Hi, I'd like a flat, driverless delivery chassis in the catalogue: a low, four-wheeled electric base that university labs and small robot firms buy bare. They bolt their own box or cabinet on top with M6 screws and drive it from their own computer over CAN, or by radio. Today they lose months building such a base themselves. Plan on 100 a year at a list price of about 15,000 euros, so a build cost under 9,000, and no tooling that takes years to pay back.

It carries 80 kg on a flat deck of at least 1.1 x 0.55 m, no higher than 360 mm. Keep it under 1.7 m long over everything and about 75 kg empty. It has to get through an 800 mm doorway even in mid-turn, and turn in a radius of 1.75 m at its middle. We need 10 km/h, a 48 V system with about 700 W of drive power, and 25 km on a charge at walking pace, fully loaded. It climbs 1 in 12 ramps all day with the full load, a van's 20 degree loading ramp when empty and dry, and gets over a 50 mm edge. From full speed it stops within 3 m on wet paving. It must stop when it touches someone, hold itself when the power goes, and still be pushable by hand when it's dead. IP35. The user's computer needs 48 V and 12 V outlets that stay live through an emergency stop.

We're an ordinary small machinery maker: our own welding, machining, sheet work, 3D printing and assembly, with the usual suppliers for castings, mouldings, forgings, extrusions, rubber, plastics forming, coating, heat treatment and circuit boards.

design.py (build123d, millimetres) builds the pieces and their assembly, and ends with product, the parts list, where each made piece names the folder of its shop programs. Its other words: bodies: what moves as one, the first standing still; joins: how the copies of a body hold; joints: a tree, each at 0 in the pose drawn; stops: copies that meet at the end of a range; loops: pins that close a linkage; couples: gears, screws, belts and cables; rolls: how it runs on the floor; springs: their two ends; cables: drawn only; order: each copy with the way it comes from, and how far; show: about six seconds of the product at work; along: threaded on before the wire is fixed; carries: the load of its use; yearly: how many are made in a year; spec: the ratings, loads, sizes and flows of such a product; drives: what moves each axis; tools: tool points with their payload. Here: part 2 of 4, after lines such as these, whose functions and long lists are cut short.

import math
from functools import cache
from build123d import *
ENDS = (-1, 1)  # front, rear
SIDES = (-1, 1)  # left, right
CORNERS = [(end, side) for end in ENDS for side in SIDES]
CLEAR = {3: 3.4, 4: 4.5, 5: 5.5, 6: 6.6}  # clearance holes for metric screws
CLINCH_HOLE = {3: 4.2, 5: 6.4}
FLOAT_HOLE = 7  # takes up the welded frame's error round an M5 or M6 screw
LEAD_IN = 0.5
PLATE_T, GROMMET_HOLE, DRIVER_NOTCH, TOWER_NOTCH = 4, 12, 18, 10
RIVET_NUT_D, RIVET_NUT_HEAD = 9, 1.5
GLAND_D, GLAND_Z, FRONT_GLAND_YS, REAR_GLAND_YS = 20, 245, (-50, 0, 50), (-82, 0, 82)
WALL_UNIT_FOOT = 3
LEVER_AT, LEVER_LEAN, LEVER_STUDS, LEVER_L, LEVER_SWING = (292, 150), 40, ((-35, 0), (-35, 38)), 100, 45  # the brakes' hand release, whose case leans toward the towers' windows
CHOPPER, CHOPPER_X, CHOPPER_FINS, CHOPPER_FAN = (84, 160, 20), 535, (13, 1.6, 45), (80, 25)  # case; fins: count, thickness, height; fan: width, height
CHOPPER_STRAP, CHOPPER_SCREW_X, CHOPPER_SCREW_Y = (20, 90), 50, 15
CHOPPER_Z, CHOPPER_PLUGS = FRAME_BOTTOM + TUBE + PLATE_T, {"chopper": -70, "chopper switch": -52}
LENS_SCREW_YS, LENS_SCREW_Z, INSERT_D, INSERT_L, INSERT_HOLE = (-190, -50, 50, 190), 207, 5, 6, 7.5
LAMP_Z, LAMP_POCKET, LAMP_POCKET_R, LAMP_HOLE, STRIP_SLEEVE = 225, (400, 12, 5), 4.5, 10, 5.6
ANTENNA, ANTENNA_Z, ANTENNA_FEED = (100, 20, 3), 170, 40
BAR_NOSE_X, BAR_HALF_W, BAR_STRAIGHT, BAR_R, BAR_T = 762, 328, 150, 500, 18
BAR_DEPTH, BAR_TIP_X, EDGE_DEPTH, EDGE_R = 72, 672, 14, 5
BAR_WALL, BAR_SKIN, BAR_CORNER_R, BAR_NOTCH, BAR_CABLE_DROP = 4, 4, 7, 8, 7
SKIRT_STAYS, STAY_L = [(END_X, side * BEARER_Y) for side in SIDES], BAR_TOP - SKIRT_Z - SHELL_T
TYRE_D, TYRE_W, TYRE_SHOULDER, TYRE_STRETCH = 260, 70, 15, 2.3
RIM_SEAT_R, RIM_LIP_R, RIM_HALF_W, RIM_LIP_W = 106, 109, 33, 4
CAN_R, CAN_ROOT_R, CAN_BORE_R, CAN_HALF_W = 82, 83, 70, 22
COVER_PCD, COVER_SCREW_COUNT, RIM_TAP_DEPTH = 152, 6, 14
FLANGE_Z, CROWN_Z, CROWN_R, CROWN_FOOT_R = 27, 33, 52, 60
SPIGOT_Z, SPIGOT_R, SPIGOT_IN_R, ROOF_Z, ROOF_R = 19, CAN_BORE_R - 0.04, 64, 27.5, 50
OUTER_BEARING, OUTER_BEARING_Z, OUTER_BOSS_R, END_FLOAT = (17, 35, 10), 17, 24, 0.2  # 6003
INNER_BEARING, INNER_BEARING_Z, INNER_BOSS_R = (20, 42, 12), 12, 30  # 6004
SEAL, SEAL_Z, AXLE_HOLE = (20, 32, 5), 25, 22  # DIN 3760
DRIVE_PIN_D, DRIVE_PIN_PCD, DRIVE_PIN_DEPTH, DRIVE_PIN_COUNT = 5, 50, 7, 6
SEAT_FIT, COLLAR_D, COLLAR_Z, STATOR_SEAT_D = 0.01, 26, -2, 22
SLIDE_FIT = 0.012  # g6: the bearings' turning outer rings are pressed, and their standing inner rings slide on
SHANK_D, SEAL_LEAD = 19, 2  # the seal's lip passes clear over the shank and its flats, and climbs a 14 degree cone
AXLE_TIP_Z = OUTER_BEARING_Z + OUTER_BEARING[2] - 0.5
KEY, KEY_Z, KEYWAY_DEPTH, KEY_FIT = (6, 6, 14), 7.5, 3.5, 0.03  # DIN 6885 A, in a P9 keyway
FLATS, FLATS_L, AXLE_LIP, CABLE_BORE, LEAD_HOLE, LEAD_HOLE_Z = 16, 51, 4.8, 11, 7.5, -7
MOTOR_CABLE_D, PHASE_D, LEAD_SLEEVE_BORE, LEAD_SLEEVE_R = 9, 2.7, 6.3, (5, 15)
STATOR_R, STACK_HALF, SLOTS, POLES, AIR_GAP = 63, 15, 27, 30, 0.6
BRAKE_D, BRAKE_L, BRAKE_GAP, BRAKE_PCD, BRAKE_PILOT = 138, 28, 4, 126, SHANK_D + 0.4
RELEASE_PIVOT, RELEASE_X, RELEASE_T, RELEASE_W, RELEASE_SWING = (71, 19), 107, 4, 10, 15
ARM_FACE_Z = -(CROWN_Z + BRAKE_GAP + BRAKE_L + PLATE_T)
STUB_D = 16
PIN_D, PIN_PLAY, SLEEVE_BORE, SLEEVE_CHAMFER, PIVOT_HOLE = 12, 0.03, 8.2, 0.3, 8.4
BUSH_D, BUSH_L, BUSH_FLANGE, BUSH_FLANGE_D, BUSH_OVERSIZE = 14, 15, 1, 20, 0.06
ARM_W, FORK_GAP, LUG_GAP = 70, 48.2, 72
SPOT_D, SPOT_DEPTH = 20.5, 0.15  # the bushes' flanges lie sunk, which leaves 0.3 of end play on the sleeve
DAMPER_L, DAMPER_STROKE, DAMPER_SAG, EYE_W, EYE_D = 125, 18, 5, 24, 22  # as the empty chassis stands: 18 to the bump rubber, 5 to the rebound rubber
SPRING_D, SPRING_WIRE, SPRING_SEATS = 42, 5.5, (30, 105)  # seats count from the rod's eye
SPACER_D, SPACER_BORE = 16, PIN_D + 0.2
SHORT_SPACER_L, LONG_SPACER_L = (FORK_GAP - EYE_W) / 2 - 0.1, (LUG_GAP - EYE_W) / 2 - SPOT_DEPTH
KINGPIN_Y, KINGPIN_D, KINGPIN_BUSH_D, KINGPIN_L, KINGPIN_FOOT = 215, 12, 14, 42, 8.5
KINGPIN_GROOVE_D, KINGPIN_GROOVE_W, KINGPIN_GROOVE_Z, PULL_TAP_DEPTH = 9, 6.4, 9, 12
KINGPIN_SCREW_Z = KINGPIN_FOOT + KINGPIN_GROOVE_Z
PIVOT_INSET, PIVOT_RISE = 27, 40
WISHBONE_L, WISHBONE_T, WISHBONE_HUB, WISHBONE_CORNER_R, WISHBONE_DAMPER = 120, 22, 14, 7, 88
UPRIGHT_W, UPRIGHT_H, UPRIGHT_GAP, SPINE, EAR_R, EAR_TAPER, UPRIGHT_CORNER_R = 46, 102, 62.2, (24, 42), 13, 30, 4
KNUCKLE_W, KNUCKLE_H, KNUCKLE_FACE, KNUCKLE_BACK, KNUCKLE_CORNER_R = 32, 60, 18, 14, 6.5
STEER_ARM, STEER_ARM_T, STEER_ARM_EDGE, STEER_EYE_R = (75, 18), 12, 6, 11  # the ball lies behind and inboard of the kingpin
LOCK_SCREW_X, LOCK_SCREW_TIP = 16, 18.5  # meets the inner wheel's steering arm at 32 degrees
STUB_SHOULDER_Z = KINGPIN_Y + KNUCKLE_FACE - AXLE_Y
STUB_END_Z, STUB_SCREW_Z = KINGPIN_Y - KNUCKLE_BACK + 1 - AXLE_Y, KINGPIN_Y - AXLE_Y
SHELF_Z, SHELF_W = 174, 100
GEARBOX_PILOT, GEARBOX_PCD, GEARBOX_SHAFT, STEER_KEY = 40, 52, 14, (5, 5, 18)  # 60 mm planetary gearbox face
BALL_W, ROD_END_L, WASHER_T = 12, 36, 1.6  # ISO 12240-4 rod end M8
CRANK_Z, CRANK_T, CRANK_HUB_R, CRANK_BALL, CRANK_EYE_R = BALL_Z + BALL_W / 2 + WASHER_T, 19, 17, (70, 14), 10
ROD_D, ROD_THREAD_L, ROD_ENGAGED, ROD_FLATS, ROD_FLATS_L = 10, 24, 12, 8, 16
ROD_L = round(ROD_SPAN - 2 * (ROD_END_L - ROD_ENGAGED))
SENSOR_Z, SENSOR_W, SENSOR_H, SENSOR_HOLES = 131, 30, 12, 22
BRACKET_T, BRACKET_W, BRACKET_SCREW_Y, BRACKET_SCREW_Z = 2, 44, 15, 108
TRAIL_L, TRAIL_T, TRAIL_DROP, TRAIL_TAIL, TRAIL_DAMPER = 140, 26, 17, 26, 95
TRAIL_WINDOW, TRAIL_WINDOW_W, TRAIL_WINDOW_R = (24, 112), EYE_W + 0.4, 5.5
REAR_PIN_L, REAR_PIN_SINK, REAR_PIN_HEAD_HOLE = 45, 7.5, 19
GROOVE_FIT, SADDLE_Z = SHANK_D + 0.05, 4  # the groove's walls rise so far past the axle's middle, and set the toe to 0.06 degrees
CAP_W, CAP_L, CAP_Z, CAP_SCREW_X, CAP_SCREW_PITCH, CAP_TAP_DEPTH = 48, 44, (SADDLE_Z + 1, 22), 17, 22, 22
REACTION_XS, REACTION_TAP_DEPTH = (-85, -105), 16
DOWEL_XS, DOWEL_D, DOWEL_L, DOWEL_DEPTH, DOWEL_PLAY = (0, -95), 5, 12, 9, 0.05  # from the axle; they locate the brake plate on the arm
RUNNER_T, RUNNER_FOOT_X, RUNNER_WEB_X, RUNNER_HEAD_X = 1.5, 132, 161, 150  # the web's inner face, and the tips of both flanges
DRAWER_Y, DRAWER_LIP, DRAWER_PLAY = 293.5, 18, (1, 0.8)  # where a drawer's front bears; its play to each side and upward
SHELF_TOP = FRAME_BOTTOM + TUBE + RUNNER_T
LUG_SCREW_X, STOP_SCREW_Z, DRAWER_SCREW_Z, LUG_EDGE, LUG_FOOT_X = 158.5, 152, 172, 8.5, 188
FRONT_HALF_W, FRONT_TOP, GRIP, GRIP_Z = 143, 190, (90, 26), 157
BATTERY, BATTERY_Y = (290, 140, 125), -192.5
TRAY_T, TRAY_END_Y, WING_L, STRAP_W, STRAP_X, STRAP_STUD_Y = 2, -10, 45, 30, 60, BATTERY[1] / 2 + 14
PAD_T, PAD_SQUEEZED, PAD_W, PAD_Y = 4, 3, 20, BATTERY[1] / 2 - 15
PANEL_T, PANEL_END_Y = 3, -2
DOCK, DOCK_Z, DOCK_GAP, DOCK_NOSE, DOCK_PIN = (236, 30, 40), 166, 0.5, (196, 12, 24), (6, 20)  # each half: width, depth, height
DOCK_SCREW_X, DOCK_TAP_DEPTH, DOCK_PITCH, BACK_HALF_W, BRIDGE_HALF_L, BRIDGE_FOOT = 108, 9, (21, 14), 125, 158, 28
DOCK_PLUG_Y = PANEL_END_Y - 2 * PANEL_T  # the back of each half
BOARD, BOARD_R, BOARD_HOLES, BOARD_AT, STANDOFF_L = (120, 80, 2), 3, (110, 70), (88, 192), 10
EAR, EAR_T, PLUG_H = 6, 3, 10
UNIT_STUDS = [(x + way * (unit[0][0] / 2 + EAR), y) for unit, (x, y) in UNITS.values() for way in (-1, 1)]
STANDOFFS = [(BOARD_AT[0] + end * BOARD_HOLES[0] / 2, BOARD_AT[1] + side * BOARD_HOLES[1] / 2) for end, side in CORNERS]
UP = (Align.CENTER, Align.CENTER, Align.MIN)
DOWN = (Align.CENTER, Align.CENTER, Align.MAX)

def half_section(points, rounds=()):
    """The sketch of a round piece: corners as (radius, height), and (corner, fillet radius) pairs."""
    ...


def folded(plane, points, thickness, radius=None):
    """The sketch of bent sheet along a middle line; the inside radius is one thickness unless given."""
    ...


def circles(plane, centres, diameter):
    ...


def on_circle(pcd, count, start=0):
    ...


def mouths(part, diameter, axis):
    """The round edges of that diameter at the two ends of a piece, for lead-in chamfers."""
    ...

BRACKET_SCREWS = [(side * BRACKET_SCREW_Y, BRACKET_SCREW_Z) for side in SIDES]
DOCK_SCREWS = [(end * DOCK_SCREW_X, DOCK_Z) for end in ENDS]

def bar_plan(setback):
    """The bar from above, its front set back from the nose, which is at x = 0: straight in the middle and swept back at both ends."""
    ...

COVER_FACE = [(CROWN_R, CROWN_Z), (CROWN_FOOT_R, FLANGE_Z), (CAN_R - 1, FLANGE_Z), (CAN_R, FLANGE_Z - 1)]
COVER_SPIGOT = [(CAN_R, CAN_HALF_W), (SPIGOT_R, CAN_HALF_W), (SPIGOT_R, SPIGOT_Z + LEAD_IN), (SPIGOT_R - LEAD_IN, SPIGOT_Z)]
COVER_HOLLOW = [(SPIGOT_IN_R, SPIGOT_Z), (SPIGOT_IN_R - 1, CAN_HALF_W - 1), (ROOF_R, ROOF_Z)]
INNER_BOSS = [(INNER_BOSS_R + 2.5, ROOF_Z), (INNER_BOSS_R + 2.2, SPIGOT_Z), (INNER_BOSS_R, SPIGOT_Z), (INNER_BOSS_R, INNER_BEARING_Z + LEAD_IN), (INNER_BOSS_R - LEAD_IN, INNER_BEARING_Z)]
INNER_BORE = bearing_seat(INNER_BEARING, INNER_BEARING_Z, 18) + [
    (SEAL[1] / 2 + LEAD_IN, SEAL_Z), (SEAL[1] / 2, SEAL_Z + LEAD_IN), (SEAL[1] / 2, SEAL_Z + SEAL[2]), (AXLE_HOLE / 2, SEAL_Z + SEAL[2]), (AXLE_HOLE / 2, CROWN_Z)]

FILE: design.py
@cache
def make_inner_cover():
    """Takes the large bearing and the seal; on the motor wheels also the encoder ring and the brake's drive pins."""
    with BuildPart() as cover:
        revolve(half_section([*COVER_FACE, *COVER_SPIGOT, *COVER_HOLLOW, *INNER_BOSS, *INNER_BORE], [(INNER_BOSS[0], 3), (COVER_HOLLOW[-1], 8)]), Axis.Z)
        extrude(circles(Plane.XY, on_circle(COVER_PCD, COVER_SCREW_COUNT), CLEAR[5]), amount=CROWN_Z, mode=Mode.SUBTRACT)
        extrude(circles(Plane.XY.offset(CROWN_Z), on_circle(DRIVE_PIN_PCD, DRIVE_PIN_COUNT), DRIVE_PIN_D), amount=-DRIVE_PIN_DEPTH, mode=Mode.SUBTRACT)
        with Locations(*[(x, y, CROWN_Z - DRIVE_PIN_DEPTH) for x, y in on_circle(DRIVE_PIN_PCD, DRIVE_PIN_COUNT)]):
            Cone(0, DRIVE_PIN_D / 2, 0.3 * DRIVE_PIN_D, align=DOWN, mode=Mode.SUBTRACT)  # drill point
    return cover.part


OUTER_SEAT_R, INNER_SEAT_R = (OUTER_BEARING[0] - SLIDE_FIT) / 2, (INNER_BEARING[0] - SLIDE_FIT) / 2
AXLE_NOSE = [  # from the outer tip to the collar, the same on both kinds of axle
    (OUTER_SEAT_R - LEAD_IN, AXLE_TIP_Z), (OUTER_SEAT_R, AXLE_TIP_Z - LEAD_IN), (OUTER_SEAT_R, OUTER_BEARING_Z), (STATOR_SEAT_D / 2 - LEAD_IN, OUTER_BEARING_Z),
    (STATOR_SEAT_D / 2 + SEAT_FIT, OUTER_BEARING_Z - LEAD_IN), (STATOR_SEAT_D / 2 + SEAT_FIT, COLLAR_Z), (COLLAR_D / 2, COLLAR_Z)]
MOTOR_AXLE_END = ARM_FACE_Z - FLATS_L
MOTOR_AXLE_SHANK = [
    (SHANK_D / 2 - LEAD_IN, MOTOR_AXLE_END), (SHANK_D / 2, MOTOR_AXLE_END + LEAD_IN), (SHANK_D / 2, -CROWN_Z - SEAL_LEAD), (INNER_SEAT_R, -CROWN_Z),
    (INNER_SEAT_R, -INNER_BEARING_Z), (COLLAR_D / 2, -INNER_BEARING_Z)]
STUB_AXLE_SHANK = [
    (STUB_D / 2 - LEAD_IN, STUB_END_Z), (STUB_D / 2 - 0.01, STUB_END_Z + LEAD_IN), (STUB_D / 2 - 0.01, STUB_SHOULDER_Z), (INNER_SEAT_R - 0.3, STUB_SHOULDER_Z),
    (INNER_SEAT_R, STUB_SHOULDER_Z + 1), (INNER_SEAT_R, -INNER_BEARING_Z), (COLLAR_D / 2, -INNER_BEARING_Z)]


@cache
def make_motor_axle():
    """Hollow for the cable, keyed for the stator, with two flats that take the motor's reaction. The upper one, at +y, ends in a lip behind the cap, so that the wheel can't move outward."""
    with BuildPart() as axle:
        revolve(half_section([(0, AXLE_TIP_Z), *AXLE_NOSE, *reversed(MOTOR_AXLE_SHANK), (CABLE_BORE / 2 + 1, MOTOR_AXLE_END), (CABLE_BORE / 2, MOTOR_AXLE_END + 1),
                              (CABLE_BORE / 2, LEAD_HOLE_Z + 4), (0, LEAD_HOLE_Z + 6)]), Axis.Z)
        for way, length in ((-1, FLATS_L), (1, FLATS_L - AXLE_LIP)):
            with Locations((0, way * FLATS, ARM_FACE_Z)):
                Box(COLLAR_D, FLATS, length, align=DOWN, mode=Mode.SUBTRACT)
        with BuildSketch(Plane.XZ.offset(KEYWAY_DEPTH - STATOR_SEAT_D / 2)):
            with Locations((0, KEY_Z)):
                SlotOverall(KEY[2], KEY[0] - KEY_FIT, rotation=90)
        extrude(amount=-KEY[1], mode=Mode.SUBTRACT)
        extrude(circles(Plane.XZ, [(0, LEAD_HOLE_Z)], LEAD_HOLE), amount=COLLAR_D, both=True, mode=Mode.SUBTRACT)
    return axle.part


@cache
def make_stub_axle():
    """One M6 screw from the front draws it against its seat in the knuckle; with that out, it comes away with the wheel."""
    with BuildPart() as axle:
        revolve(half_section([(0, AXLE_TIP_Z), *AXLE_NOSE, *reversed(STUB_AXLE_SHANK), (0, STUB_END_Z)]), Axis.Z)
        extrude(circles(Plane.YZ, [(0, STUB_SCREW_Z)], 6), amount=STUB_D, both=True, mode=Mode.SUBTRACT)
    return axle.part


# ---------------------------------------------------------------- suspension and steering


@cache
def make_wishbone():
    """Upper and lower arm alike: a bushed hub along x at the origin, and a fork along y for upright and damper."""
    with BuildPart() as arm:
        with BuildSketch(Plane.YZ):
            with Locations((WISHBONE_L / 2, 0)):
                SlotCenterToCenter(WISHBONE_L, WISHBONE_T)
            Circle(BUSH_D / 2, mode=Mode.SUBTRACT)
            with Locations((WISHBONE_DAMPER, 0), (WISHBONE_L, 0)):
                Circle(PIVOT_HOLE / 2, mode=Mode.SUBTRACT)
        extrude(amount=ARM_W / 2, both=True)
        for side in SIDES:
            extrude(circles(Plane.YZ.offset(side * ARM_W / 2), [(0, 0)], SPOT_D), amount=-side * SPOT_DEPTH, mode=Mode.SUBTRACT)
        chamfer(mouths(arm.part, BUSH_D, Axis.X) + mouths(arm.part, PIVOT_HOLE, Axis.X), LEAD_IN)
        with BuildSketch():
            with Locations((0, WISHBONE_HUB + WISHBONE_L)):
                RectangleRounded(FORK_GAP, 2 * WISHBONE_L, WISHBONE_CORNER_R)
        extrude(amount=WISHBONE_T, both=True, mode=Mode.SUBTRACT)
    return arm.part


def upright_plan():
    """The upright from above: full width at the pivots, tapering to a round ear at the kingpin."""
    half, taper = UPRIGHT_W / 2, math.radians(EAR_TAPER)
    apex = EAR_R / math.sin(taper)
    shoulder = apex - half / math.tan(taper)
    with BuildSketch() as plan:
        Polygon((0, apex), (-half, shoulder), (-half, -SPINE[1]), (half, -SPINE[1]), (half, shoulder), align=None)
        fillet(plan.vertices().sort_by(Axis.Y)[-1], EAR_R)
    return plan.sketch


@cache
def make_upright():
    """A C that holds the kingpins; the origin is on the kingpin axis at axle height, and y points outboard."""
    half = UPRIGHT_W / 2
    with BuildPart() as upright:
        extrude(upright_plan(), amount=UPRIGHT_H / 2, both=True)
        extrude(circles(Plane.XY, [(0, 0)], KINGPIN_BUSH_D), amount=UPRIGHT_H, both=True, mode=Mode.SUBTRACT)
        with BuildSketch(Plane.YZ):
            RectangleRounded(2 * SPINE[0], UPRIGHT_GAP, UPRIGHT_CORNER_R)
            with Locations(*[(-PIVOT_INSET, way * PIVOT_RISE) for way in (-1, 1)]):
                Circle(BUSH_D / 2)
        extrude(amount=half, both=True, mode=Mode.SUBTRACT)
        chamfer(mouths(upright.part, BUSH_D, Axis.X) + mouths(upright.part, KINGPIN_BUSH_D, Axis.Z), LEAD_IN)
        extrude(circles(Plane.XZ, [(LOCK_SCREW_X, 0)], 6), amount=SPINE[1], mode=Mode.SUBTRACT)
    return upright.part


def knuckle_plan():
    """Block and steering arm from above; the arm is cranked to clear the upright at full lock."""
    half, (ball_x, ball_y) = KNUCKLE_W / 2, STEER_ARM
    tip = ball_x + STEER_EYE_R
    with BuildSketch() as plan:
        Polygon((-half, KNUCKLE_FACE), (-half, -KNUCKLE_BACK), (half, -KNUCKLE_BACK), (half, -STEER_ARM_EDGE), (half + 22, -STEER_ARM_EDGE), (ball_x - 8, -ball_y - STEER_EYE_R),
                (tip, -ball_y - STEER_EYE_R), (tip, -ball_y + STEER_EYE_R - 3), (half + 12, KNUCKLE_FACE), align=None)
        fillet(plan.vertices().filter_by(lambda v: v.X > half + 1), STEER_EYE_R - 1)
        fillet(plan.vertices().sort_by_distance((half, -STEER_ARM_EDGE, 0))[0], KNUCKLE_CORNER_R)
    return plan.sketch


@cache
def make_knuckle():
    """Holds the stub axle between two kingpins, which lie in one reamed hole; turned over, it serves the other side."""
    with BuildPart() as knuckle:
        with BuildSketch():
            with Locations((0, (KNUCKLE_FACE - KNUCKLE_BACK) / 2)):
                Rectangle(KNUCKLE_W, KNUCKLE_FACE + KNUCKLE_BACK)
        extrude(amount=KNUCKLE_H / 2, both=True)
        extrude(knuckle_plan(), amount=STEER_ARM_T / 2, both=True)
        extrude(circles(Plane.XZ, [(0, 0)], STUB_D), amount=KNUCKLE_FACE, both=True, mode=Mode.SUBTRACT)
        chamfer(mouths(knuckle.part, STUB_D, Axis.Y)[-1], 0.3)
        extrude(circles(Plane.XY, [(0, 0)], KINGPIN_D), amount=KNUCKLE_H, both=True, mode=Mode.SUBTRACT)
        chamfer(mouths(knuckle.part, KINGPIN_D, Axis.Z), 0.3)
        extrude(circles(Plane.YZ, [(0, way * KINGPIN_SCREW_Z) for way in (-1, 1)], 6), amount=-KNUCKLE_W / 2, mode=Mode.SUBTRACT)
        extrude(circles(Plane.YZ, [(0, 0)], CLEAR[6]), amount=-KNUCKLE_W / 2, mode=Mode.SUBTRACT)
        extrude(circles(Plane.XY, [(STEER_ARM[0], -STEER_ARM[1])], 8), amount=STEER_ARM_T, both=True, mode=Mode.SUBTRACT)
    return knuckle.part


KINGPIN_R = KINGPIN_D / 2 - 0.01


@cache
def make_kingpin():
    """Ground pin; a set screw in its groove holds it, and it is drawn by the thread in its outer end."""
    low, high = (KINGPIN_GROOVE_Z + way * KINGPIN_GROOVE_W / 2 for way in (-1, 1))
    with BuildPart() as pin:
        revolve(half_section([(0, 0), (KINGPIN_R - LEAD_IN, 0), (KINGPIN_R, LEAD_IN), (KINGPIN_R, low), (KINGPIN_GROOVE_D / 2, low), (KINGPIN_GROOVE_D / 2, high), (KINGPIN_R, high),
                              (KINGPIN_R, KINGPIN_L - LEAD_IN), (KINGPIN_R - LEAD_IN, KINGPIN_L), (0, KINGPIN_L)]), Axis.Z)
        extrude(circles(Plane.XY.offset(KINGPIN_L), [(0, 0)], 6), amount=-PULL_TAP_DEPTH, mode=Mode.SUBTRACT)
    return pin.part


def cap_screws(side):
    return [(TRAIL_L + a * CAP_SCREW_X, side * k * CAP_SCREW_PITCH) for a in (-1, 1) for k in (0, 1)]


@cache
def make_right_trailing_arm():
    """Pivot along y at the origin; the motor axle lies past its middle in the groove of a raised saddle, and the damper's pin goes in from the inner side."""
    half, nose, saddle = TRAIL_T / 2, ARM_W / 2, TRAIL_DROP + SADDLE_Z
    with BuildPart() as arm:
        with BuildSketch(Plane.XZ):
            Rectangle(TRAIL_L + TRAIL_TAIL, TRAIL_T, align=(Align.MIN, Align.CENTER))
            with Locations((TRAIL_L - CAP_W / 2, 0)):
                Rectangle(CAP_W / 2 + TRAIL_TAIL, saddle, align=Align.MIN)
            Circle(half)
            Circle(BUSH_D / 2, mode=Mode.SUBTRACT)
            with Locations((TRAIL_L, TRAIL_DROP)):
                Rectangle(GROOVE_FIT, FLATS, mode=Mode.SUBTRACT)
        extrude(amount=nose, both=True)
        for side in SIDES:
            extrude(circles(Plane.XZ.offset(side * nose), [(0, 0)], SPOT_D), amount=-side * SPOT_DEPTH, mode=Mode.SUBTRACT)
        chamfer(mouths(arm.part, BUSH_D, Axis.Y), LEAD_IN)
        with BuildSketch():
            with Locations((sum(TRAIL_WINDOW) / 2, 0)):
                RectangleRounded(TRAIL_WINDOW[1] - TRAIL_WINDOW[0], TRAIL_WINDOW_W, TRAIL_WINDOW_R)
        extrude(amount=TRAIL_T, both=True, mode=Mode.SUBTRACT)
        extrude(circles(Plane.XY.offset(saddle), cap_screws(1), 6), amount=-CAP_TAP_DEPTH, mode=Mode.SUBTRACT)
        for diameter, depth in ((REAR_PIN_HEAD_HOLE, REAR_PIN_SINK), (PIN_D, REAR_PIN_SINK + REAR_PIN_L + 1), (10, ARM_W)):
            extrude(circles(Plane.XZ.offset(nose), [(TRAIL_DAMPER, 0)], diameter), amount=-depth, mode=Mode.SUBTRACT)
        extrude(circles(Plane.XZ.offset(-nose), [(TRAIL_L + x, 0) for x in REACTION_XS], 6), amount=REACTION_TAP_DEPTH, mode=Mode.SUBTRACT)
        extrude(circles(Plane.XZ.offset(-nose), [(TRAIL_L + x, 0) for x in DOWEL_XS], DOWEL_D), amount=DOWEL_DEPTH, mode=Mode.SUBTRACT)
    return arm.part


@cache
def make_left_trailing_arm():
    with BuildPart() as arm:
        add(make_right_trailing_arm())
        mirror(about=Plane.XZ, mode=Mode.REPLACE)
    return arm.part


@cache
def make_axle_cap():
    """Presses the motor axle's upper flat, in front of its lip, and stands 1 clear of the arm."""
    with BuildPart() as cap:
        with Locations((0, 0, CAP_Z[0])):
            Box(CAP_W, CAP_L, CAP_Z[1] - CAP_Z[0], align=UP)
        Box(SHANK_D, CAP_L, FLATS, mode=Mode.SUBTRACT)
        with BuildSketch():
            with GridLocations(2 * CAP_SCREW_X, CAP_SCREW_PITCH, 2, 2):
                Circle(CLEAR[6] / 2)
        extrude(amount=CAP_Z[1], both=True, mode=Mode.SUBTRACT)
    return cap.part


PLATE_DOWELS = [(x, -TRAIL_DROP) for x in DOWEL_XS]


def brake_blank(pilot):
    """The brake plate before its dowel holes and lead-ins. Its ear holds the release cable, and a slot runs from the pilot to the edge."""
    radius, tip, ear = BRAKE_D / 2 + 1, min(REACTION_XS) - 10, RELEASE_X + 10
    with BuildPart() as plate:
        with BuildSketch() as blank:
            Circle(radius)
            Polygon((0, -radius + 8), (0, radius - 20), (tip, -TRAIL_DROP + 10), (tip, -TRAIL_DROP - 10), align=None)
            Polygon((0, -40), (ear, -8), (ear, 8), (0, 40), align=None)
            fillet(blank.vertices().filter_by(lambda v: abs(v.X) > 10 and abs(v.Y) > 1), 6)
            Circle(pilot / 2, mode=Mode.SUBTRACT)
            with PolarLocations(radius, 1, start_angle=60):
                Rectangle(2 * radius, MOTOR_CABLE_D + 1, mode=Mode.SUBTRACT)
            with PolarLocations(BRAKE_PCD / 2, 3):
                Circle(CLEAR[5] / 2, mode=Mode.SUBTRACT)
            with Locations((RELEASE_X, 0), *[(x, -TRAIL_DROP) for x in REACTION_XS]):
                Circle(CLEAR[6] / 2, mode=Mode.SUBTRACT)
        extrude(amount=PLATE_T)
    return plate.part


@cache
def make_brake_plate():
    """Centres the brake on the axle, and takes its torque to the trailing arm. Two dowels, 95 apart, hold its pilot within 0.1 of the arm's groove; either face may look toward the wheel."""
    with BuildPart() as plate:
        add(brake_blank(BRAKE_PILOT))
        extrude(circles(Plane.XY, PLATE_DOWELS, DOWEL_D + DOWEL_PLAY), amount=PLATE_T, mode=Mode.SUBTRACT)
        with Locations(Plane.XY.offset(PLATE_T), -Plane.XY):
            CounterSinkHole(BRAKE_PILOT / 2 - 1, BRAKE_PILOT / 2 + LEAD_IN, PLATE_T, 90)
    return plate.part


def sleeve(bore, outside, length):
    with BuildPart() as ring:
        Cylinder(outside / 2, length, align=UP)
        Cylinder(bore / 2, length, align=UP, mode=Mode.SUBTRACT)
    return ring.part


@cache
def make_short_spacer():
    return sleeve(SPACER_BORE, SPACER_D, SHORT_SPACER_L)


@cache
def make_long_spacer():
    return sleeve(SPACER_BORE, SPACER_D, LONG_SPACER_L)


def pivot_sleeve(length):
    with BuildPart() as pivot:
        add(sleeve(SLEEVE_BORE, PIN_D - PIN_PLAY, length))
        chamfer(mouths(pivot.part, PIN_D - PIN_PLAY, Axis.Z), SLEEVE_CHAMFER)
    return pivot.part


@cache
def make_frame_sleeve():
    return pivot_sleeve(LUG_GAP)


@cache
def make_fork_sleeve():
    return pivot_sleeve(FORK_GAP)


CRANK_BALLS = [(CRANK_BALL[0], side * CRANK_BALL[1]) for side in SIDES]
CRANK_KEYWAY = GEARBOX_SHAFT / 2 + 2.3  # DIN 6885


def crank_plan():
    tip, flank = CRANK_BALL[0] + CRANK_EYE_R, CRANK_BALL[1] + CRANK_EYE_R
    half = [(-CRANK_HUB_R, CRANK_HUB_R), (CRANK_HUB_R + 25, CRANK_HUB_R - 4), (CRANK_BALL[0] - 8, flank), (tip, flank)]
    with BuildSketch() as plan:
        Polygon(*[(x, -y) for x, y in half], *reversed(half), align=None)
        fillet(plan.vertices().group_by(Axis.X)[0], CRANK_HUB_R - 2)
        fillet(plan.vertices().filter_by(lambda v: v.X > CRANK_HUB_R), CRANK_EYE_R - 1)
    return plan.sketch


@cache
def make_steering_crank():
    with BuildPart() as crank:
        extrude(crank_plan(), amount=CRANK_T)
        with Locations((0, 0, CRANK_T)):
            Hole(GEARBOX_SHAFT / 2)
        chamfer(mouths(crank.part, GEARBOX_SHAFT, Axis.Z), LEAD_IN)
        Box(CRANK_KEYWAY, STEER_KEY[0], CRANK_T, align=(Align.MIN, Align.CENTER, Align.MIN), mode=Mode.SUBTRACT)
        extrude(circles(Plane.XY, CRANK_BALLS, 8), amount=CRANK_T, mode=Mode.SUBTRACT)
    return crank.part


ROD_END_PROFILE = [(3, ROD_L / 2), (4, ROD_L / 2 - 1), (4, ROD_L / 2 - ROD_THREAD_L), (ROD_D / 2, ROD_L / 2 - ROD_THREAD_L - 1)]


@cache
def make_tie_rod():
    """A turnbuckle: the thread at +z, the knuckle's end, is left-handed. One turn changes its length by 2.5."""
    with BuildPart() as rod:
        revolve(half_section([(0, ROD_L / 2), *ROD_END_PROFILE, *[(r, -z) for r, z in reversed(ROD_END_PROFILE)], (0, -ROD_L / 2)]), Axis.Z)
        with Locations(*[(0, way * ROD_FLATS, 0) for way in (-1, 1)]):
            Box(ROD_D, ROD_FLATS, ROD_FLATS_L, mode=Mode.SUBTRACT)
    return rod.part


SENSOR_SCREWS = [(0, side * SENSOR_HOLES / 2) for side in SIDES]
BRACKET_FACE_X = -LUG_GAP / 2 - PLATE_T


@cache
def make_sensor_bracket():
    """Reaches through the front bulkhead, and holds the steering sensor under the gearbox's shaft."""
    leg, shelf = BRACKET_FACE_X - BRACKET_T / 2, SENSOR_Z - BRACKET_T / 2
    with BuildPart() as bracket:
        extrude(folded(Plane.XZ, [(leg, BRACKET_SCREW_Z - 9), (leg, shelf), (SENSOR_W / 2 + 2, shelf)], BRACKET_T), amount=BRACKET_W / 2, both=True)
        extrude(circles(Plane.YZ, BRACKET_SCREWS, CLEAR[4]), amount=2 * leg, mode=Mode.SUBTRACT)
        extrude(circles(Plane.XY, SENSOR_SCREWS, CLEAR[3]), amount=SENSOR_Z, mode=Mode.SUBTRACT)
        extrude(circles(Plane.XY, [(0, 0)], 10), amount=SENSOR_Z, mode=Mode.SUBTRACT)
    return bracket.part


# ---------------------------------------------------------------- battery and electronics

STRAP_STUDS = [(end * STRAP_X, BATTERY_Y + side * STRAP_STUD_Y) for end, side in CORNERS]


def drawer_front(thickness):
    """The front that is folded up at +y, with a hand hole, and two ears for the screws into the lugs. z = 0 is the drawer's underside."""
    middle, top, ears = thickness / 2, FRONT_TOP - SHELF_TOP, DRAWER_SCREW_Z - LUG_EDGE - SHELF_TOP
    with BuildPart() as front:
        extrude(folded(Plane.YZ, [(DRAWER_Y - 3 * thickness, middle), (DRAWER_Y + middle, middle), (DRAWER_Y + middle, ears)], thickness), amount=FRONT_HALF_W, both=True)
        with BuildSketch(Plane.XZ.offset(-DRAWER_Y)):
            with Locations((0, (ears + top) / 2)):
                RectangleRounded(2 * (LUG_SCREW_X + LUG_EDGE), top - ears, 4)
        extrude(amount=-thickness)
        with BuildSketch(Plane.XZ.offset(-DRAWER_Y)):
            with Locations((0, GRIP_Z - SHELF_TOP)):
                SlotOverall(*GRIP)
            with Locations(*[(end * LUG_SCREW_X, DRAWER_SCREW_Z - SHELF_TOP) for end in ENDS]):
                Circle(FLOAT_HOLE / 2)
        extrude(amount=-thickness, mode=Mode.SUBTRACT)
    return front.part


@cache
def make_battery_tray():
    """A drawer. Two wings at its inner end run under the runners' heads, and meet the drawer stops when it is 238 out: the pack is then 31 clear of the shell, and the inner strap nuts 17."""
    lip, middle, wing = BATTERY[0] / 2 + 1 + TRAY_T / 2, TRAY_T / 2, DRAWER_LIP - TRAY_T / 2
    inner, outer = Plane.XZ.offset(-TRAY_END_Y), DRAWER_Y + TRAY_END_Y - 2 * TRAY_T
    hat = [(lip, middle), (lip, wing), (RUNNER_WEB_X - DRAWER_PLAY[0], wing)]
    with BuildPart() as tray:
        extrude(folded(inner, [(-lip, DRAWER_LIP - 2 * TRAY_T), (-lip, middle), (lip, middle), (lip, DRAWER_LIP - 2 * TRAY_T)], TRAY_T), amount=outer, dir=(0, -1, 0))
        extrude(folded(inner, [(-x, z) for x, z in reversed(hat)] + hat, TRAY_T), amount=WING_L, dir=(0, -1, 0))
        add(drawer_front(TRAY_T), rotation=(0, 0, 180))
        extrude(circles(Plane.XY, STRAP_STUDS, 5), amount=TRAY_T, mode=Mode.SUBTRACT)  # flush M5 studs
    return tray.part


@cache
def make_drawer_stop():
    """Hangs from a lug across the runner's mouth, and guides the tray's lip; with both off, the drawer comes right out."""
    with BuildPart() as stop:
        with BuildSketch():
            with Locations((0, -LUG_EDGE)):
                RectangleRounded(2 * LUG_EDGE, 4 * LUG_EDGE, 3)
            Circle(CLEAR[5] / 2, mode=Mode.SUBTRACT)
        extrude(amount=PANEL_T)
    return stop.part


@cache
def make_battery_pad():
    """Drawn unsqueezed: the straps press the battery 1 into it."""
    with BuildPart() as pad:
        with BuildSketch():
            RectangleRounded(BATTERY[0] - 10, PAD_W, 5)
        extrude(amount=PAD_T)
    return pad.part


@cache
def make_battery_strap():
    foot, wall, top = TRAY_T / 2, BATTERY[1] / 2 + 0.5 + TRAY_T / 2, PAD_SQUEEZED + BATTERY[2] + TRAY_T / 2
    half = [(STRAP_STUD_Y + 10, foot), (wall, foot), (wall, top)]
    with BuildPart() as strap:
        extrude(folded(Plane.YZ, half + [(-y, z) for y, z in reversed(half)], TRAY_T), amount=STRAP_W / 2, both=True)
        extrude(circles(Plane.XY, [(0, side * STRAP_STUD_Y) for side in SIDES], CLEAR[5]), amount=TRAY_T, mode=Mode.SUBTRACT)
    return strap.part


@cache
def make_electronics_plate():
    """A drawer that carries the drivers and spreads their heat; its lips run in the runners, its underside is flush, and its back carries the dock's plug."""
    lip, middle, back = RUNNER_WEB_X - DRAWER_PLAY[0] - PANEL_T / 2, PANEL_T / 2, DOCK_PLUG_Y + PANEL_T / 2
    with BuildPart() as plate:
        extrude(folded(Plane.XZ.offset(-PANEL_END_Y), [(-lip, DRAWER_LIP), (-lip, middle), (lip, middle), (lip, DRAWER_LIP)], PANEL_T), amount=DRAWER_Y - PANEL_END_Y - 2 * PANEL_T, dir=(0, 1, 0))
        add(drawer_front(PANEL_T))
        extrude(folded(Plane.YZ, [(PANEL_END_Y + PANEL_T, middle), (back, middle), (back, DOCK_Z + 10 - SHELF_TOP)], PANEL_T), amount=BACK_HALF_W, both=True)
        extrude(circles(Plane.XZ, [(x, z - SHELF_TOP) for x, z in DOCK_SCREWS], CLEAR[5]), amount=-DOCK_PLUG_Y, mode=Mode.SUBTRACT)
        for centres, diameter in ((UNIT_STUDS, 4), (STANDOFFS, CLINCH_HOLE[3])):
            extrude(circles(Plane.XY, centres, diameter), amount=PANEL_T, mode=Mode.SUBTRACT)
    return plate.part


@cache
def make_control_board():
    with BuildPart() as board:
        with BuildSketch():
            RectangleRounded(BOARD[0], BOARD[1], BOARD_R)
            with GridLocations(*BOARD_HOLES, 2, 2):
                Circle(1.6, mode=Mode.SUBTRACT)
        extrude(amount=BOARD[2])
    return board.part


# ---------------------------------------------------------------- bought: fasteners and plain bearings


def hexagon(plane, across_flats):
    with BuildSketch(plane) as sketch:
        RegularPolygon(across_flats / 2, 6, major_radius=False)
    return sketch.sketch


def shank(d, length):
    tip = min(0.12 * d, 0.6)
    return [(0, -length), (d / 2 - tip, -length), (d / 2, tip - length), (d / 2, 0)]


@cache
def make_socket_screw(d, length):
    """ISO 4762."""
    head, key = {3: (5.5, 2.5), 4: (7, 3), 5: (8.5, 4), 6: (10, 5), 8: (13, 6)}[d]
    with BuildPart() as screw:
        revolve(half_section([*shank(d, length), (head / 2, 0), (head / 2, 0.9 * d), (0.45 * head, d), (0, d)]), Axis.Z)
        extrude(hexagon(Plane.XY.offset(d), key), amount=-0.55 * d, mode=Mode.SUBTRACT)
    return screw.part


@cache
def make_button_screw(d, length):
    """ISO 7380."""
    head, key, high = {3: (5.7, 2), 4: (7.6, 2.5), 5: (9.5, 3), 6: (10.5, 4), 8: (14, 5)}[d] + (0.55 * d,)
    with BuildPart() as screw:
        with BuildSketch(Plane.XZ):
            with BuildLine():
                Polyline((0.62 * key, high), (0, high), *shank(d, length), (head / 2, 0), (head / 2, 0.15 * high))
                RadiusArc((head / 2, 0.15 * high), (0.62 * key, high), -0.65 * head)
            make_face()
        revolve(axis=Axis.Z)
        extrude(hexagon(Plane.XY.offset(high), key), amount=-0.6 * high, mode=Mode.SUBTRACT)
    return screw.part


@cache
def make_flanged_screw(d, length):
    """ISO 7380-2."""
    with BuildPart() as screw:
        add(make_button_screw(d, length))
        Cylinder({5: 11.8, 6: 13.6, 8: 17.8}[d] / 2, 0.2 * d, align=UP)
    return screw.part


@cache
def make_tapping_screw():
    """Pan head, 4.2 x 9.5."""
    with BuildPart() as screw:
        revolve(half_section([(0, -9.5), (0.4, -9.5), (2.1, -6.1), (2.1, 0), (4, 0), (4, 2), (2.6, 3.5), (0, 3.5)]), Axis.Z)
        for turn in (0, 90):
            with Locations(Pos(0, 0, 3.5) * Rot(0, 0, turn)):
                Box(4, 0.9, 2, align=DOWN, mode=Mode.SUBTRACT)
    return screw.part


SHOULDER_SCREWS = {12: (18, 9, 10, 16, 1.5)}  # ISO 7379: head, its height, thread, its length, pitch


@cache
def make_shoulder_screw(d, length):
    head, high, thread, thread_l, _ = SHOULDER_SCREWS[d]
    ground = d / 2 - 0.015  # f9
    with BuildPart() as screw:
        revolve(half_section([(r, z - length) for r, z in shank(thread, thread_l)] + [(ground - 0.3, -length), (ground, 0.3 - length), (ground, 0), (head / 2, 0), (head / 2, high - 0.8), (head / 2 - 0.8, high), (0, high)]), Axis.Z)
        extrude(hexagon(Plane.XY.offset(high), d / 2), amount=-0.6 * high, mode=Mode.SUBTRACT)
    return screw.part


@cache
def make_skirt_stay():
    """Hexagon pillar, M6 male and female; z = 0 is its shoulder."""
    with BuildPart() as stay:
        extrude(hexagon(Plane.XY, 10), amount=STAY_L)
        revolve(half_section([*shank(6, 14), (0, 0)]), Axis.Z)
        extrude(circles(Plane.XY.offset(STAY_L), [(0, 0)], 6), amount=-11, mode=Mode.SUBTRACT)
    return stay.part


@cache
def make_flush_nut():
    """Rivet nut with a small countersunk head, whose face is z = 0."""
    radius = RIVET_NUT_D / 2
    with BuildPart() as nut:
        revolve(half_section([(3, -15), (radius - 0.2, -15), (radius, -14.8), (radius, -LEAD_IN), (radius + LEAD_IN, 0), (3, 0)]), Axis.Z)
    return nut.part


LOCKNUT_H = 9.4


@cache
def make_flanged_nut():
    """DIN 6927 M8, at its greatest height over the locking crown."""
    with BuildPart() as nut:
        extrude(hexagon(Plane.XY, 13), amount=7)
        Cylinder(5.8, LOCKNUT_H, align=UP)
        Cylinder(8.95, 1.2, align=UP)
        Hole(4)
    return nut.part


@cache
def make_nut(d, across_flats, high, collar=0):
    with BuildPart() as nut:
        extrude(hexagon(Plane.XY, across_flats), amount=high)
        if collar:
            Cylinder(0.45 * across_flats, high + collar, align=UP)
        Cylinder(d / 2, high + collar, align=UP, mode=Mode.SUBTRACT)
    return nut.part


@cache
def make_set_screw(d, length):
    with BuildPart() as screw:
        revolve(half_section([*shank(d, length), (0, 0)]), Axis.Z)
        extrude(hexagon(Plane.XY, d / 2), amount=-d, mode=Mode.SUBTRACT)
    return screw.part

@cache
def make_flanged(bore, body, length, flange, flange_t):
    """A bush, rivet nut or clinch nut: the flange stands on z = 0, and the body goes down into its hole."""
    with BuildPart() as piece:
        revolve(half_section([(bore / 2, -length), (body / 2 - 0.2, -length), (body / 2, 0.2 - length), (body / 2, 0), (flange / 2, 0), (flange / 2, flange_t), (bore / 2, flange_t)]), Axis.Z)
    return piece.part


@cache
def make_ring(bore, outside, length):
    return sleeve(bore, outside, length)


@cache
def make_pin(d, length):
    with BuildPart() as pin:
        Cylinder(d / 2, length, align=UP)
        chamfer(pin.edges().filter_by(GeomType.CIRCLE).sort_by(Axis.Z)[-1], LEAD_IN)
    return pin.part


@cache
def make_insert():
    with BuildPart() as insert:
        Cylinder(INSERT_D / 2, INSERT_L, align=DOWN)
        Cylinder(2, INSERT_L, align=DOWN, mode=Mode.SUBTRACT)
    return insert.part


@cache
def make_key(size):
    """DIN 6885 A, lying along x."""
    with BuildPart() as key:
        with BuildSketch():
            SlotOverall(size[2], size[0])
        extrude(amount=size[1])
    return key.part


# ---------------------------------------------------------------- bought: wheel parts


@cache
def make_tyre():
    """Solid rubber, with three tread grooves; its bore is drawn as moulded, 2% under the rim's seat."""
    radius, half, lip = TYRE_D / 2, TYRE_W / 2, RIM_HALF_W - RIM_LIP_W
    seat, bead = RIM_SEAT_R - TYRE_STRETCH, RIM_LIP_R - TYRE_STRETCH
    side = [(seat, lip - (bead - seat)), (bead, lip), (bead, RIM_HALF_W), (RIM_LIP_R + 2, half), (radius, half)]
    with BuildPart() as tyre:
        revolve(half_section(side + [(r, -z) for r, z in reversed(side)], [((radius, way * half), TYRE_SHOULDER) for way in (-1, 1)]), Axis.Z)
        for z in (-14, 0, 14):
            revolve(half_section([(radius - 3, z - 1.5), (radius + 1, z - 2.5), (radius + 1, z + 2.5), (radius - 3, z + 1.5)]), Axis.Z, mode=Mode.SUBTRACT)
    return tyre.part


@cache
def make_bearing_ring(bearing, inner):
    bore, outside, width = bearing
    split = round(bore + 0.32 * (outside - bore), 1)
    return sleeve(bore, split, width) if inner else sleeve(split + 0.1, outside, width)


@cache
def make_shaft_seal():
    bore, outside, width = SEAL
    with BuildPart() as seal:
        revolve(half_section([(outside / 2, 0), (outside / 2, width), (bore / 2 + 1, width), (bore / 2 - 0.1, 1.5), (bore / 2 + 1, 0.5), (bore / 2 + 2.5, width - 1.5), (outside / 2 - 1.5, width - 1.5), (outside / 2 - 1.5, 0)]), Axis.Z)
    return seal.part


STATOR_WEB_Z, YOKE_R = COLLAR_Z + 5, 45
HEAD_X, HEAD_SCREWS = 39, [(39, -6), (39, 6)]


@cache
def make_stator():
    """Laminated and wound stator on its keyed carrier."""
    hub, seat = 18, STATOR_SEAT_D / 2
    with BuildPart() as stator:
        revolve(half_section([(seat, COLLAR_Z), (YOKE_R, COLLAR_Z), (YOKE_R, -STACK_HALF), (YOKE_R + 4, -STACK_HALF), (YOKE_R + 4, STACK_HALF), (YOKE_R, STACK_HALF),
                              (YOKE_R, STATOR_WEB_Z), (hub, STATOR_WEB_Z), (hub, OUTER_BEARING_Z - 1), (seat, OUTER_BEARING_Z - 1)]), Axis.Z)
        with BuildSketch():
            with PolarLocations(STATOR_R - 8, SLOTS):
                Rectangle(15.4, 6)
            with PolarLocations(STATOR_R - 1.3, SLOTS):
                Rectangle(2, 12)
        extrude(amount=STACK_HALF, both=True)
        with BuildSketch():
            with PolarLocations(STATOR_R - 8.5, SLOTS):
                Rectangle(10, 10.6)
        extrude(amount=STACK_HALF + 4, both=True)  # coils
        Box(KEY[0], seat + KEY[1] - KEYWAY_DEPTH + 0.3, 2 * OUTER_BEARING_Z, align=(Align.CENTER, Align.MIN, Align.CENTER), mode=Mode.SUBTRACT)
        extrude(circles(Plane.XY, HEAD_SCREWS, CLEAR[3]), amount=STATOR_WEB_Z, both=True, mode=Mode.SUBTRACT)
    return stator.part


@cache
def make_magnet_ring():
    """Steel sleeve lined with magnets, bonded into the rim with epoxy and trapped between the covers' spigots."""
    inside = STATOR_R + AIR_GAP
    with BuildPart() as ring:
        Cylinder(CAN_BORE_R - 0.04, 2 * SPIGOT_Z - 0.6)
        Cylinder(inside + 3, 2 * SPIGOT_Z, mode=Mode.SUBTRACT)
        with BuildSketch():
            with PolarLocations(inside + 1.6, POLES):
                Rectangle(3.2, 12)
        extrude(amount=STACK_HALF, both=True)
    return ring.part


@cache
def make_encoder_head():
    with BuildPart() as head:
        with Locations((HEAD_X, 0, COLLAR_Z)):
            Box(8, 20, 15, align=DOWN)
        extrude(circles(Plane.XY.offset(COLLAR_Z), HEAD_SCREWS, 3), amount=-8, mode=Mode.SUBTRACT)
    return head.part


BRAKE_HUB_T = 6


@cache
def make_brake_body():
    """Coil, springs and plates in one case; z = 0 is its mounting face. Two hold 166 kg on 20 degrees with 36 N m each."""
    radius, (pivot_x, pivot_z) = BRAKE_D / 2, RELEASE_PIVOT
    with BuildPart() as brake:
        revolve(half_section([(AXLE_HOLE / 2, 0), (radius, 0), (radius, 16), (radius - 2, 16), (radius - 2, 22), (radius, 22), (radius, BRAKE_L), (32, BRAKE_L), (32, BRAKE_L - 3), (17.1, BRAKE_L - 3), (17.1, 12), (AXLE_HOLE / 2, 12)]), Axis.Z)
        with Locations((radius, 0, 8)):
            Box(10, 12, 10)  # cable entry
        with Locations(*[(pivot_x - 1, side * (RELEASE_W / 2 + 2.1), pivot_z) for side in SIDES]):
            Box(10, 4, 7)  # fork for the release arm
        extrude(circles(Plane.XZ, [RELEASE_PIVOT], 3.05), amount=RELEASE_W, both=True, mode=Mode.SUBTRACT)
        extrude(circles(Plane.XY, on_circle(BRAKE_PCD, 3), 5), amount=12, mode=Mode.SUBTRACT)
    return brake.part


@cache
def make_brake_arm():
    """Pulled 9 inboard with about 120 N, it lifts the armature; the brake's springs bring it back."""
    pivot_x, pivot_z = RELEASE_PIVOT
    with BuildPart() as arm:
        with BuildSketch(Plane.XZ):
            SlotCenterPoint(((pivot_x + RELEASE_X + 4) / 2, pivot_z), RELEASE_PIVOT, RELEASE_T)
        extrude(amount=RELEASE_W / 2, both=True)
        extrude(circles(Plane.XZ, [RELEASE_PIVOT], 3), amount=RELEASE_W / 2 + 4, both=True)
    return arm.part


@cache
def make_cable_adjuster():
    with BuildPart() as adjuster:
        extrude(hexagon(Plane.XY, 10), amount=10)
        revolve(half_section([*shank(6, 9), (0, 0)]), Axis.Z)
        Hole(1.25)
    return adjuster.part


# The drum takes in 14.1. A brake arm needs 9.3, free play 1, and wire and sheath give 2; a spring in the drum for each wire, preloaded to 220 N, takes the rest. The knob needs about 80 N.
LEVER_CASE, LEVER_MOUTH, LEVER_T, LEVER_PEG, LEVER_DRUM, WIRE_D, SHEATH_D, SHEATH_BEND = (50, 70, 16), 47, 5, 23, 18, 1.5, 5, 60
LEVER_OUTLETS = [(LEVER_DRUM, LEVER_MOUTH, z) for z in (7, 12.5)]


@cache
def make_lever_base():
    """Case of the cable drum, and of a detent for each end of its swing; the origin is under the pivot, and the cables leave along y."""
    with BuildPart() as base:
        with BuildSketch():
            with Locations((-21, 19)):
                RectangleRounded(42, 54, 2)
            with Locations(*LEVER_STUDS):
                Circle(CLEAR[5] / 2, mode=Mode.SUBTRACT)
        extrude(amount=WALL_UNIT_FOOT)
        with BuildSketch() as case:
            with Locations((LEVER_DRUM + 4, LEVER_MOUTH)):
                Rectangle(*LEVER_CASE[:2], align=Align.MAX)
            heel, toe = case.vertices().group_by(Axis.Y)[0].sort_by(Axis.X)
            fillet(heel, 12)
            fillet(case.vertices().sort_by_distance(toe)[0], 21)
        extrude(amount=LEVER_CASE[2])
        with BuildSketch(Plane.XY.offset(LEVER_CASE[2])):
            Circle(LEVER_DRUM + 1)
            SlotArc(Edge.make_circle(LEVER_PEG, start_angle=270 - LEVER_LEAN - LEVER_SWING, end_angle=270 - LEVER_LEAN), 4.05)
        extrude(amount=WALL_UNIT_FOOT - LEVER_CASE[2], mode=Mode.SUBTRACT)
        Hole(5.025)
        extrude(circles(Plane.XZ, [(x, z) for x, _, z in LEVER_OUTLETS], WIRE_D + 1), amount=-LEVER_MOUTH, mode=Mode.SUBTRACT)
    return base.part


@cache
def make_release_lever():
    face = Plane.XY.offset(LEVER_CASE[2] + 0.1)
    with BuildPart() as lever:
        with BuildSketch(face):
            SlotCenterPoint((0, (LEVER_L - LEVER_PEG) / 2), (0, LEVER_L), 14)
        extrude(amount=LEVER_T)
        extrude(circles(face, [(0, LEVER_L)], 16), amount=34)
        fillet(lever.edges().sort_by(Axis.Z)[-1], 4)
        for centre, diameter, depth in (((0, 0), 2 * LEVER_DRUM - WIRE_D, LEVER_CASE[2] - WALL_UNIT_FOOT), ((0, 0), 10, LEVER_CASE[2] - 0.5), ((0, -LEVER_PEG), 4, 6)):
            extrude(circles(face, [centre], diameter), amount=-depth)
    return lever.part


@cache
def make_brake_hub():
    face = BRAKE_L + BRAKE_GAP
    with BuildPart() as hub:
        revolve(half_section([(AXLE_HOLE / 2, 12.2), (17, 12.2), (17, face - BRAKE_HUB_T), (31, face - BRAKE_HUB_T), (31, face), (AXLE_HOLE / 2, face)]), Axis.Z)
        extrude(circles(Plane.XY.offset(face), on_circle(DRIVE_PIN_PCD, DRIVE_PIN_COUNT), DRIVE_PIN_D + 0.1), amount=-BRAKE_HUB_T, mode=Mode.SUBTRACT)
    return hub.part


# ---------------------------------------------------------------- bought: dampers and steering

PISTON_Z, PISTON_T, BUMPER_Z = 67, 6, 38


def damper_eye(height):
    with BuildPart() as eye:
        extrude(circles(Plane.YZ, [(0, height)], EYE_D), amount=EYE_W / 2, both=True)
        extrude(circles(Plane.YZ, [(0, height)], PIN_D + 0.05), amount=EYE_W / 2, both=True, mode=Mode.SUBTRACT)
    return eye.part


@cache
def make_damper_rod():
    """Lower eye at the origin, spring seat, bump rubber, rod and piston."""
    seat, wide, pilot, top = SPRING_SEATS[0], SPRING_D / 2 + 1, SPRING_D / 2 - SPRING_WIRE - 0.3, PISTON_Z + PISTON_T
    with BuildPart() as rod:
        revolve(half_section([(0, 7), (7, 7), (7, seat - 4), (wide, seat - 4), (wide, seat), (pilot, seat), (pilot, seat + 3), (10, seat + 3), (10, BUMPER_Z), (5, BUMPER_Z), (5, PISTON_Z), (8.95, PISTON_Z), (8.95, top), (0, top)]), Axis.Z)
        add(damper_eye(0))
    return rod.part


@cache
def make_damper_body():
    seat, wide, pilot = SPRING_SEATS[1], SPRING_D / 2 + 1, SPRING_D / 2 - SPRING_WIRE - 0.3
    nose, low, high = BUMPER_Z + DAMPER_STROKE, PISTON_Z - DAMPER_SAG, PISTON_Z + PISTON_T + DAMPER_STROKE
    with BuildPart() as body:
        revolve(half_section([(0, high), (9, high), (9, low), (5.05, low), (5.05, nose), (12, nose), (12, seat - 3), (pilot, seat - 3), (pilot, seat), (wide, seat), (wide, seat + 4), (7, seat + 4), (7, DAMPER_L - 7), (0, DAMPER_L - 7)]), Axis.Z)
        add(damper_eye(DAMPER_L))
    return body.part


@cache
def make_damper_spring():
    return sleeve(SPRING_D - 2 * SPRING_WIRE, SPRING_D, SPRING_SEATS[1] - SPRING_SEATS[0])


@cache
def make_rod_end():
    """Female rod end; the ball's middle is the origin, and the shank points along x."""
    with BuildPart() as housing:
        Cylinder(12, 9)
        with BuildSketch():
            Polygon((9, 0), (9, 4), (18, 6.25), (ROD_END_L, 6.25), (ROD_END_L, 4), (18, 4), (18, 0), align=None)
        revolve(axis=Axis.X)
        Sphere(7.98, mode=Mode.SUBTRACT)
    return housing.part


@cache
def make_rod_end_ball():
    with BuildPart() as ball:
        Sphere(7.94)
        Box(16, 16, BALL_W, mode=Mode.INTERSECT)
        Hole(4.01)
    return ball.part


SERVO_Z = SHELF_Z + PLATE_T
SERVO_COLLAR, SERVO_TIP, SERVO_SOCKET = CRANK_Z + CRANK_T - SERVO_Z, CRANK_Z + 0.5 - SERVO_Z, 34
STEER_KEY_Z = CRANK_Z + (CRANK_T + 0.5) / 2


@cache
def make_servo_case():
    """Planetary gearbox, motor and encoder cap; z = 0 is the mounting face."""
    with BuildPart() as case:
        revolve(half_section([(8.55, -3), (GEARBOX_PILOT / 2, -3), (GEARBOX_PILOT / 2, 0), (30, 0), (30, 58), (28, 58), (28, 130), (26, 132), (0, 132), (0, 20), (8.55, 20)]), Axis.Z)
        with BuildSketch(Plane.XY.offset(58)):
            RectangleRounded(60, 60, 7)
        extrude(amount=60)
        extrude(circles(Plane.YZ, [(0, GLAND_Z - SERVO_Z)], 16), amount=SERVO_SOCKET)
        extrude(circles(Plane.XY, on_circle(GEARBOX_PCD, 4, 45), 5), amount=12, mode=Mode.SUBTRACT)
    return case.part


@cache
def make_servo_shaft():
    radius = GEARBOX_SHAFT / 2 - 0.01
    with BuildPart() as shaft:
        revolve(half_section([(0, 19.9), (0, SERVO_TIP + 13), (2.5, SERVO_TIP + 13), (2.5, SERVO_TIP), (radius - LEAD_IN, SERVO_TIP), (radius, SERVO_TIP + LEAD_IN), (radius, SERVO_COLLAR), (8.5, SERVO_COLLAR), (8.5, 19.9)]), Axis.Z)
        with BuildSketch(Plane.YZ.offset(GEARBOX_SHAFT / 2 - 3)):
            with Locations((0, STEER_KEY_Z - SERVO_Z)):
                SlotOverall(STEER_KEY[2], STEER_KEY[0] - KEY_FIT, rotation=90)
        extrude(amount=STEER_KEY[1], mode=Mode.SUBTRACT)
    return shaft.part


@cache
def make_magnet_screw():
    """Holds the crank on the shaft, and has the sensor's magnet in its head."""
    with BuildPart() as screw:
        revolve(half_section([*shank(5, 10), (10, 0), (10, 1.5), (0, 1.5)]), Axis.Z)
        extrude(hexagon(Plane.XY, 13), amount=6)
    return screw.part


@cache
def make_steering_sensor():
    with BuildPart() as sensor:
        with BuildSketch():
            RectangleRounded(SENSOR_W, SENSOR_W, 5)
        extrude(amount=SENSOR_H - 2)
        Cylinder(10, SENSOR_H, align=UP)
        extrude(circles(Plane.XY, SENSOR_SCREWS, 3), amount=8, mode=Mode.SUBTRACT)
    return sensor.part


# ---------------------------------------------------------------- bought: electrics

GLAND_BORE, GLAND_THREAD_L, FITTING_D, FITTING_L = 13, 9, 22, 30
BATTERY_PLUGS = {"plus": (-33, 205), "minus": (-11, 205), "charge": (11, 205), "pack data": (33, 205)}  # x and height, on the side that faces the cover
BATTERY_Z = SHELF_TOP + TRAY_T + PAD_SQUEEZED


@cache
def make_gland():
    with BuildPart() as gland:
        revolve(half_section([(GLAND_BORE / 2, -GLAND_THREAD_L), (GLAND_D / 2, -GLAND_THREAD_L), (GLAND_D / 2, 9), (12, 9), (12, 21), (9, 26), (GLAND_BORE / 2, 26)]), Axis.Z)
        extrude(hexagon(Plane.XY, 24), amount=5)
        Cylinder(GLAND_BORE / 2, 5, align=UP, mode=Mode.SUBTRACT)
    return gland.part


SOCKET_NOSE = (8, 20)  # a wall socket's thread, from the wall
MOTOR_PLUG, BRAKE_PLUG = (15, 18, 58), (12, 15, 48)  # thread, diameter, and end from the wall. The motor's passes bearing, seal and brake on its lead.


@cache
def make_wall_socket(size):
    nose = size[0] / 2
    with BuildPart() as socket:
        revolve(half_section([(0, -GLAND_THREAD_L), (GLAND_D / 2, -GLAND_THREAD_L), (GLAND_D / 2, 0), (nose, 0), (nose, SOCKET_NOSE[1]), (0, SOCKET_NOSE[1])]), Axis.Z)
        extrude(hexagon(Plane.XY, 24), amount=5)
    return socket.part


@cache
def make_lead_plug(size):
    """Moulded onto its one round lead."""
    (mouth, floor), nose, nut, end = SOCKET_NOSE, size[0] / 2, size[1] / 2, size[2]
    with BuildPart() as plug:
        revolve(half_section([(nose, mouth), (nut, mouth), (nut, floor + 8), (nose, floor + 10), (nose, end - 8), (nose - 2, end), (0, end), (0, floor), (nose, floor)]), Axis.Z)
    return plug.part


def dock_half():
    """A housing whose back, with two M5 holes, is y = 0, and whose face looks along +y; the leads come in from above."""
    with BuildPart() as half:
        with BuildSketch(Plane.XZ):
            RectangleRounded(DOCK[0], DOCK[2], 3)
        extrude(amount=-DOCK[1])
        extrude(circles(Plane.XZ, [(x, 0) for x, _ in DOCK_SCREWS], 5), amount=-DOCK_TAP_DEPTH, mode=Mode.SUBTRACT)
    return half.part


@cache
def make_dock_plug():
    """Its two pointed pins find the socket 8 before the contacts do."""
    with BuildPart() as plug:
        add(dock_half())
        with BuildSketch(Plane.XZ.offset(-DOCK[1])):
            RectangleRounded(DOCK_NOSE[0], DOCK_NOSE[2], 4)
        extrude(amount=-DOCK_NOSE[1])
        extrude(circles(Plane.XZ.offset(-DOCK[1]), [(x, 0) for x, _ in DOCK_SCREWS], DOCK_PIN[0]), amount=-DOCK_PIN[1])
        chamfer(plug.edges().group_by(Axis.Y)[-1], 2)
    return plug.part


@cache
def make_dock_socket():
    with BuildPart() as socket:
        add(dock_half())
        with BuildSketch(Plane.XZ.offset(-DOCK[1])):
            RectangleRounded(DOCK_NOSE[0] + 0.6, DOCK_NOSE[2] + 0.6, 4.3)
        extrude(amount=DOCK_NOSE[1], mode=Mode.SUBTRACT)
        extrude(circles(Plane.XZ.offset(-DOCK[1]), [(x, 0) for x, _ in DOCK_SCREWS], DOCK_PIN[0] + 0.3), amount=DOCK_PIN[1], mode=Mode.SUBTRACT)
        chamfer(socket.faces().sort_by(Axis.Y)[-1].inner_wires().edges(), 1)
    return socket.part


@cache
def make_chopper():
    """Shunt regulator and resistor in a potted case under 0.2 m2 of fins. A guarded fan blows down into them and out to both sides: 0.2 K/W, so 300 W brings it to about 87 C."""
    (length, width, height), (fins, fin_t, fin_h), (fan, fan_h) = CHOPPER, CHOPPER_FINS, CHOPPER_FAN
    with BuildPart() as chopper:
        Box(length, width, height, align=UP)
        with BuildSketch():
            RectangleRounded(2 * CHOPPER_SCREW_X + 16, 2 * CHOPPER_SCREW_Y + 16, 3)
            with GridLocations(2 * CHOPPER_SCREW_X, 2 * CHOPPER_SCREW_Y, 2, 2):
                Circle(FLOAT_HOLE / 2, mode=Mode.SUBTRACT)
        extrude(amount=WALL_UNIT_FOOT)
        with Locations((0, 0, height)):
            with GridLocations((length - fin_t) / (fins - 1), 0, fins, 1):
                Box(fin_t, width, fin_h, align=UP)
        with BuildSketch(Plane.XY.offset(height + fin_h)):
            RectangleRounded(length, fan, 4)
            Circle(fan / 2 - 2, mode=Mode.SUBTRACT)
            Circle(fan / 5)
        extrude(amount=fan_h)
        with BuildSketch(Plane.XY.offset(height + fin_h + fan_h)):
            with GridLocations(0, 8, 1, 9):
                Rectangle(fan, 2)
        extrude(amount=-2)  # finger guard
        extrude(circles(Plane.YZ.offset(-length / 2), [(y, height / 2) for y in CHOPPER_PLUGS.values()], 14), amount=-PLUG_H)
    return chopper.part


@cache
def make_antenna():
    with BuildPart() as antenna:
        with BuildSketch():
            RectangleRounded(*ANTENNA[:2], 4)
        extrude(amount=ANTENNA[2])
    return antenna.part


def fitting(front):
    """A 22 mm panel fitting: z = 0 is the panel's face, and front is the outline of what shows."""
    return half_section([(0, -FITTING_L), (FITTING_D / 2 - 1, -FITTING_L), (FITTING_D / 2 - 1, -14), (FITTING_D / 2, -13), (FITTING_D / 2, 0), *front])


@cache
def make_stop_button():
    with BuildPart() as button:
        revolve(fitting([(14, 0), (14, 4), (11, 5), (11, 9), (17, 10), (17, 18), (0, 20)]), Axis.Z)
        fillet(button.edges().filter_by(GeomType.CIRCLE).sort_by(Axis.Z)[-1], 4)
    return button.part


@cache
def make_main_switch():
    with BuildPart() as switch:
        revolve(fitting([(16, 0), (16, 2), (13, 4), (0, 4)]), Axis.Z)
        Box(6, 24, 10, align=UP)
    return switch.part


@cache
def make_capped_socket():
    with BuildPart() as socket:
        revolve(fitting([(14, 0), (14, 2), (12, 2), (12, 9), (11, 10), (0, 10)]), Axis.Z)
    return socket.part


@cache
def make_reset_button():
    with BuildPart() as button:
        revolve(fitting([(13, 0), (12, 2), (8, 2), (8, 3), (0, 3)]), Axis.Z)
    return button.part


@cache
def make_safety_edge():
    with BuildPart() as edge:
        with BuildSketch() as plan:
            add(bar_plan(0))
            add(bar_plan(EDGE_DEPTH), mode=Mode.SUBTRACT)
        extrude(amount=BAR_T)
        nose = bar_plan(0).edges().filter_by(lambda e: e.center().X > -BAR_DEPTH / 4)
        fillet([e for e in edge.edges() if any(abs(e.center().X - n.center().X) + abs(e.center().Y - n.center().Y) < 0.01 for n in nose)], EDGE_R)
    return edge.part


@cache
def make_cable_clip():
    with BuildPart() as clip:
        Box(14, 14, BAR_CABLE_DROP + 4, align=DOWN)
        extrude(circles(Plane.YZ, [(0, -BAR_CABLE_DROP)], 4.2), amount=7, both=True, mode=Mode.SUBTRACT)
    return clip.part


@cache
def make_led_strip():
    """Its back sticks to the fascia, and it shines out through the lens. Drawn unsqueezed: the lens presses its silicone sleeve onto the formed face, which closes the lead's hole."""
    with BuildPart() as strip:
        Box(LAMP_POCKET[0] - 10, LAMP_POCKET[1] - 1, STRIP_SLEEVE)
    return strip.part
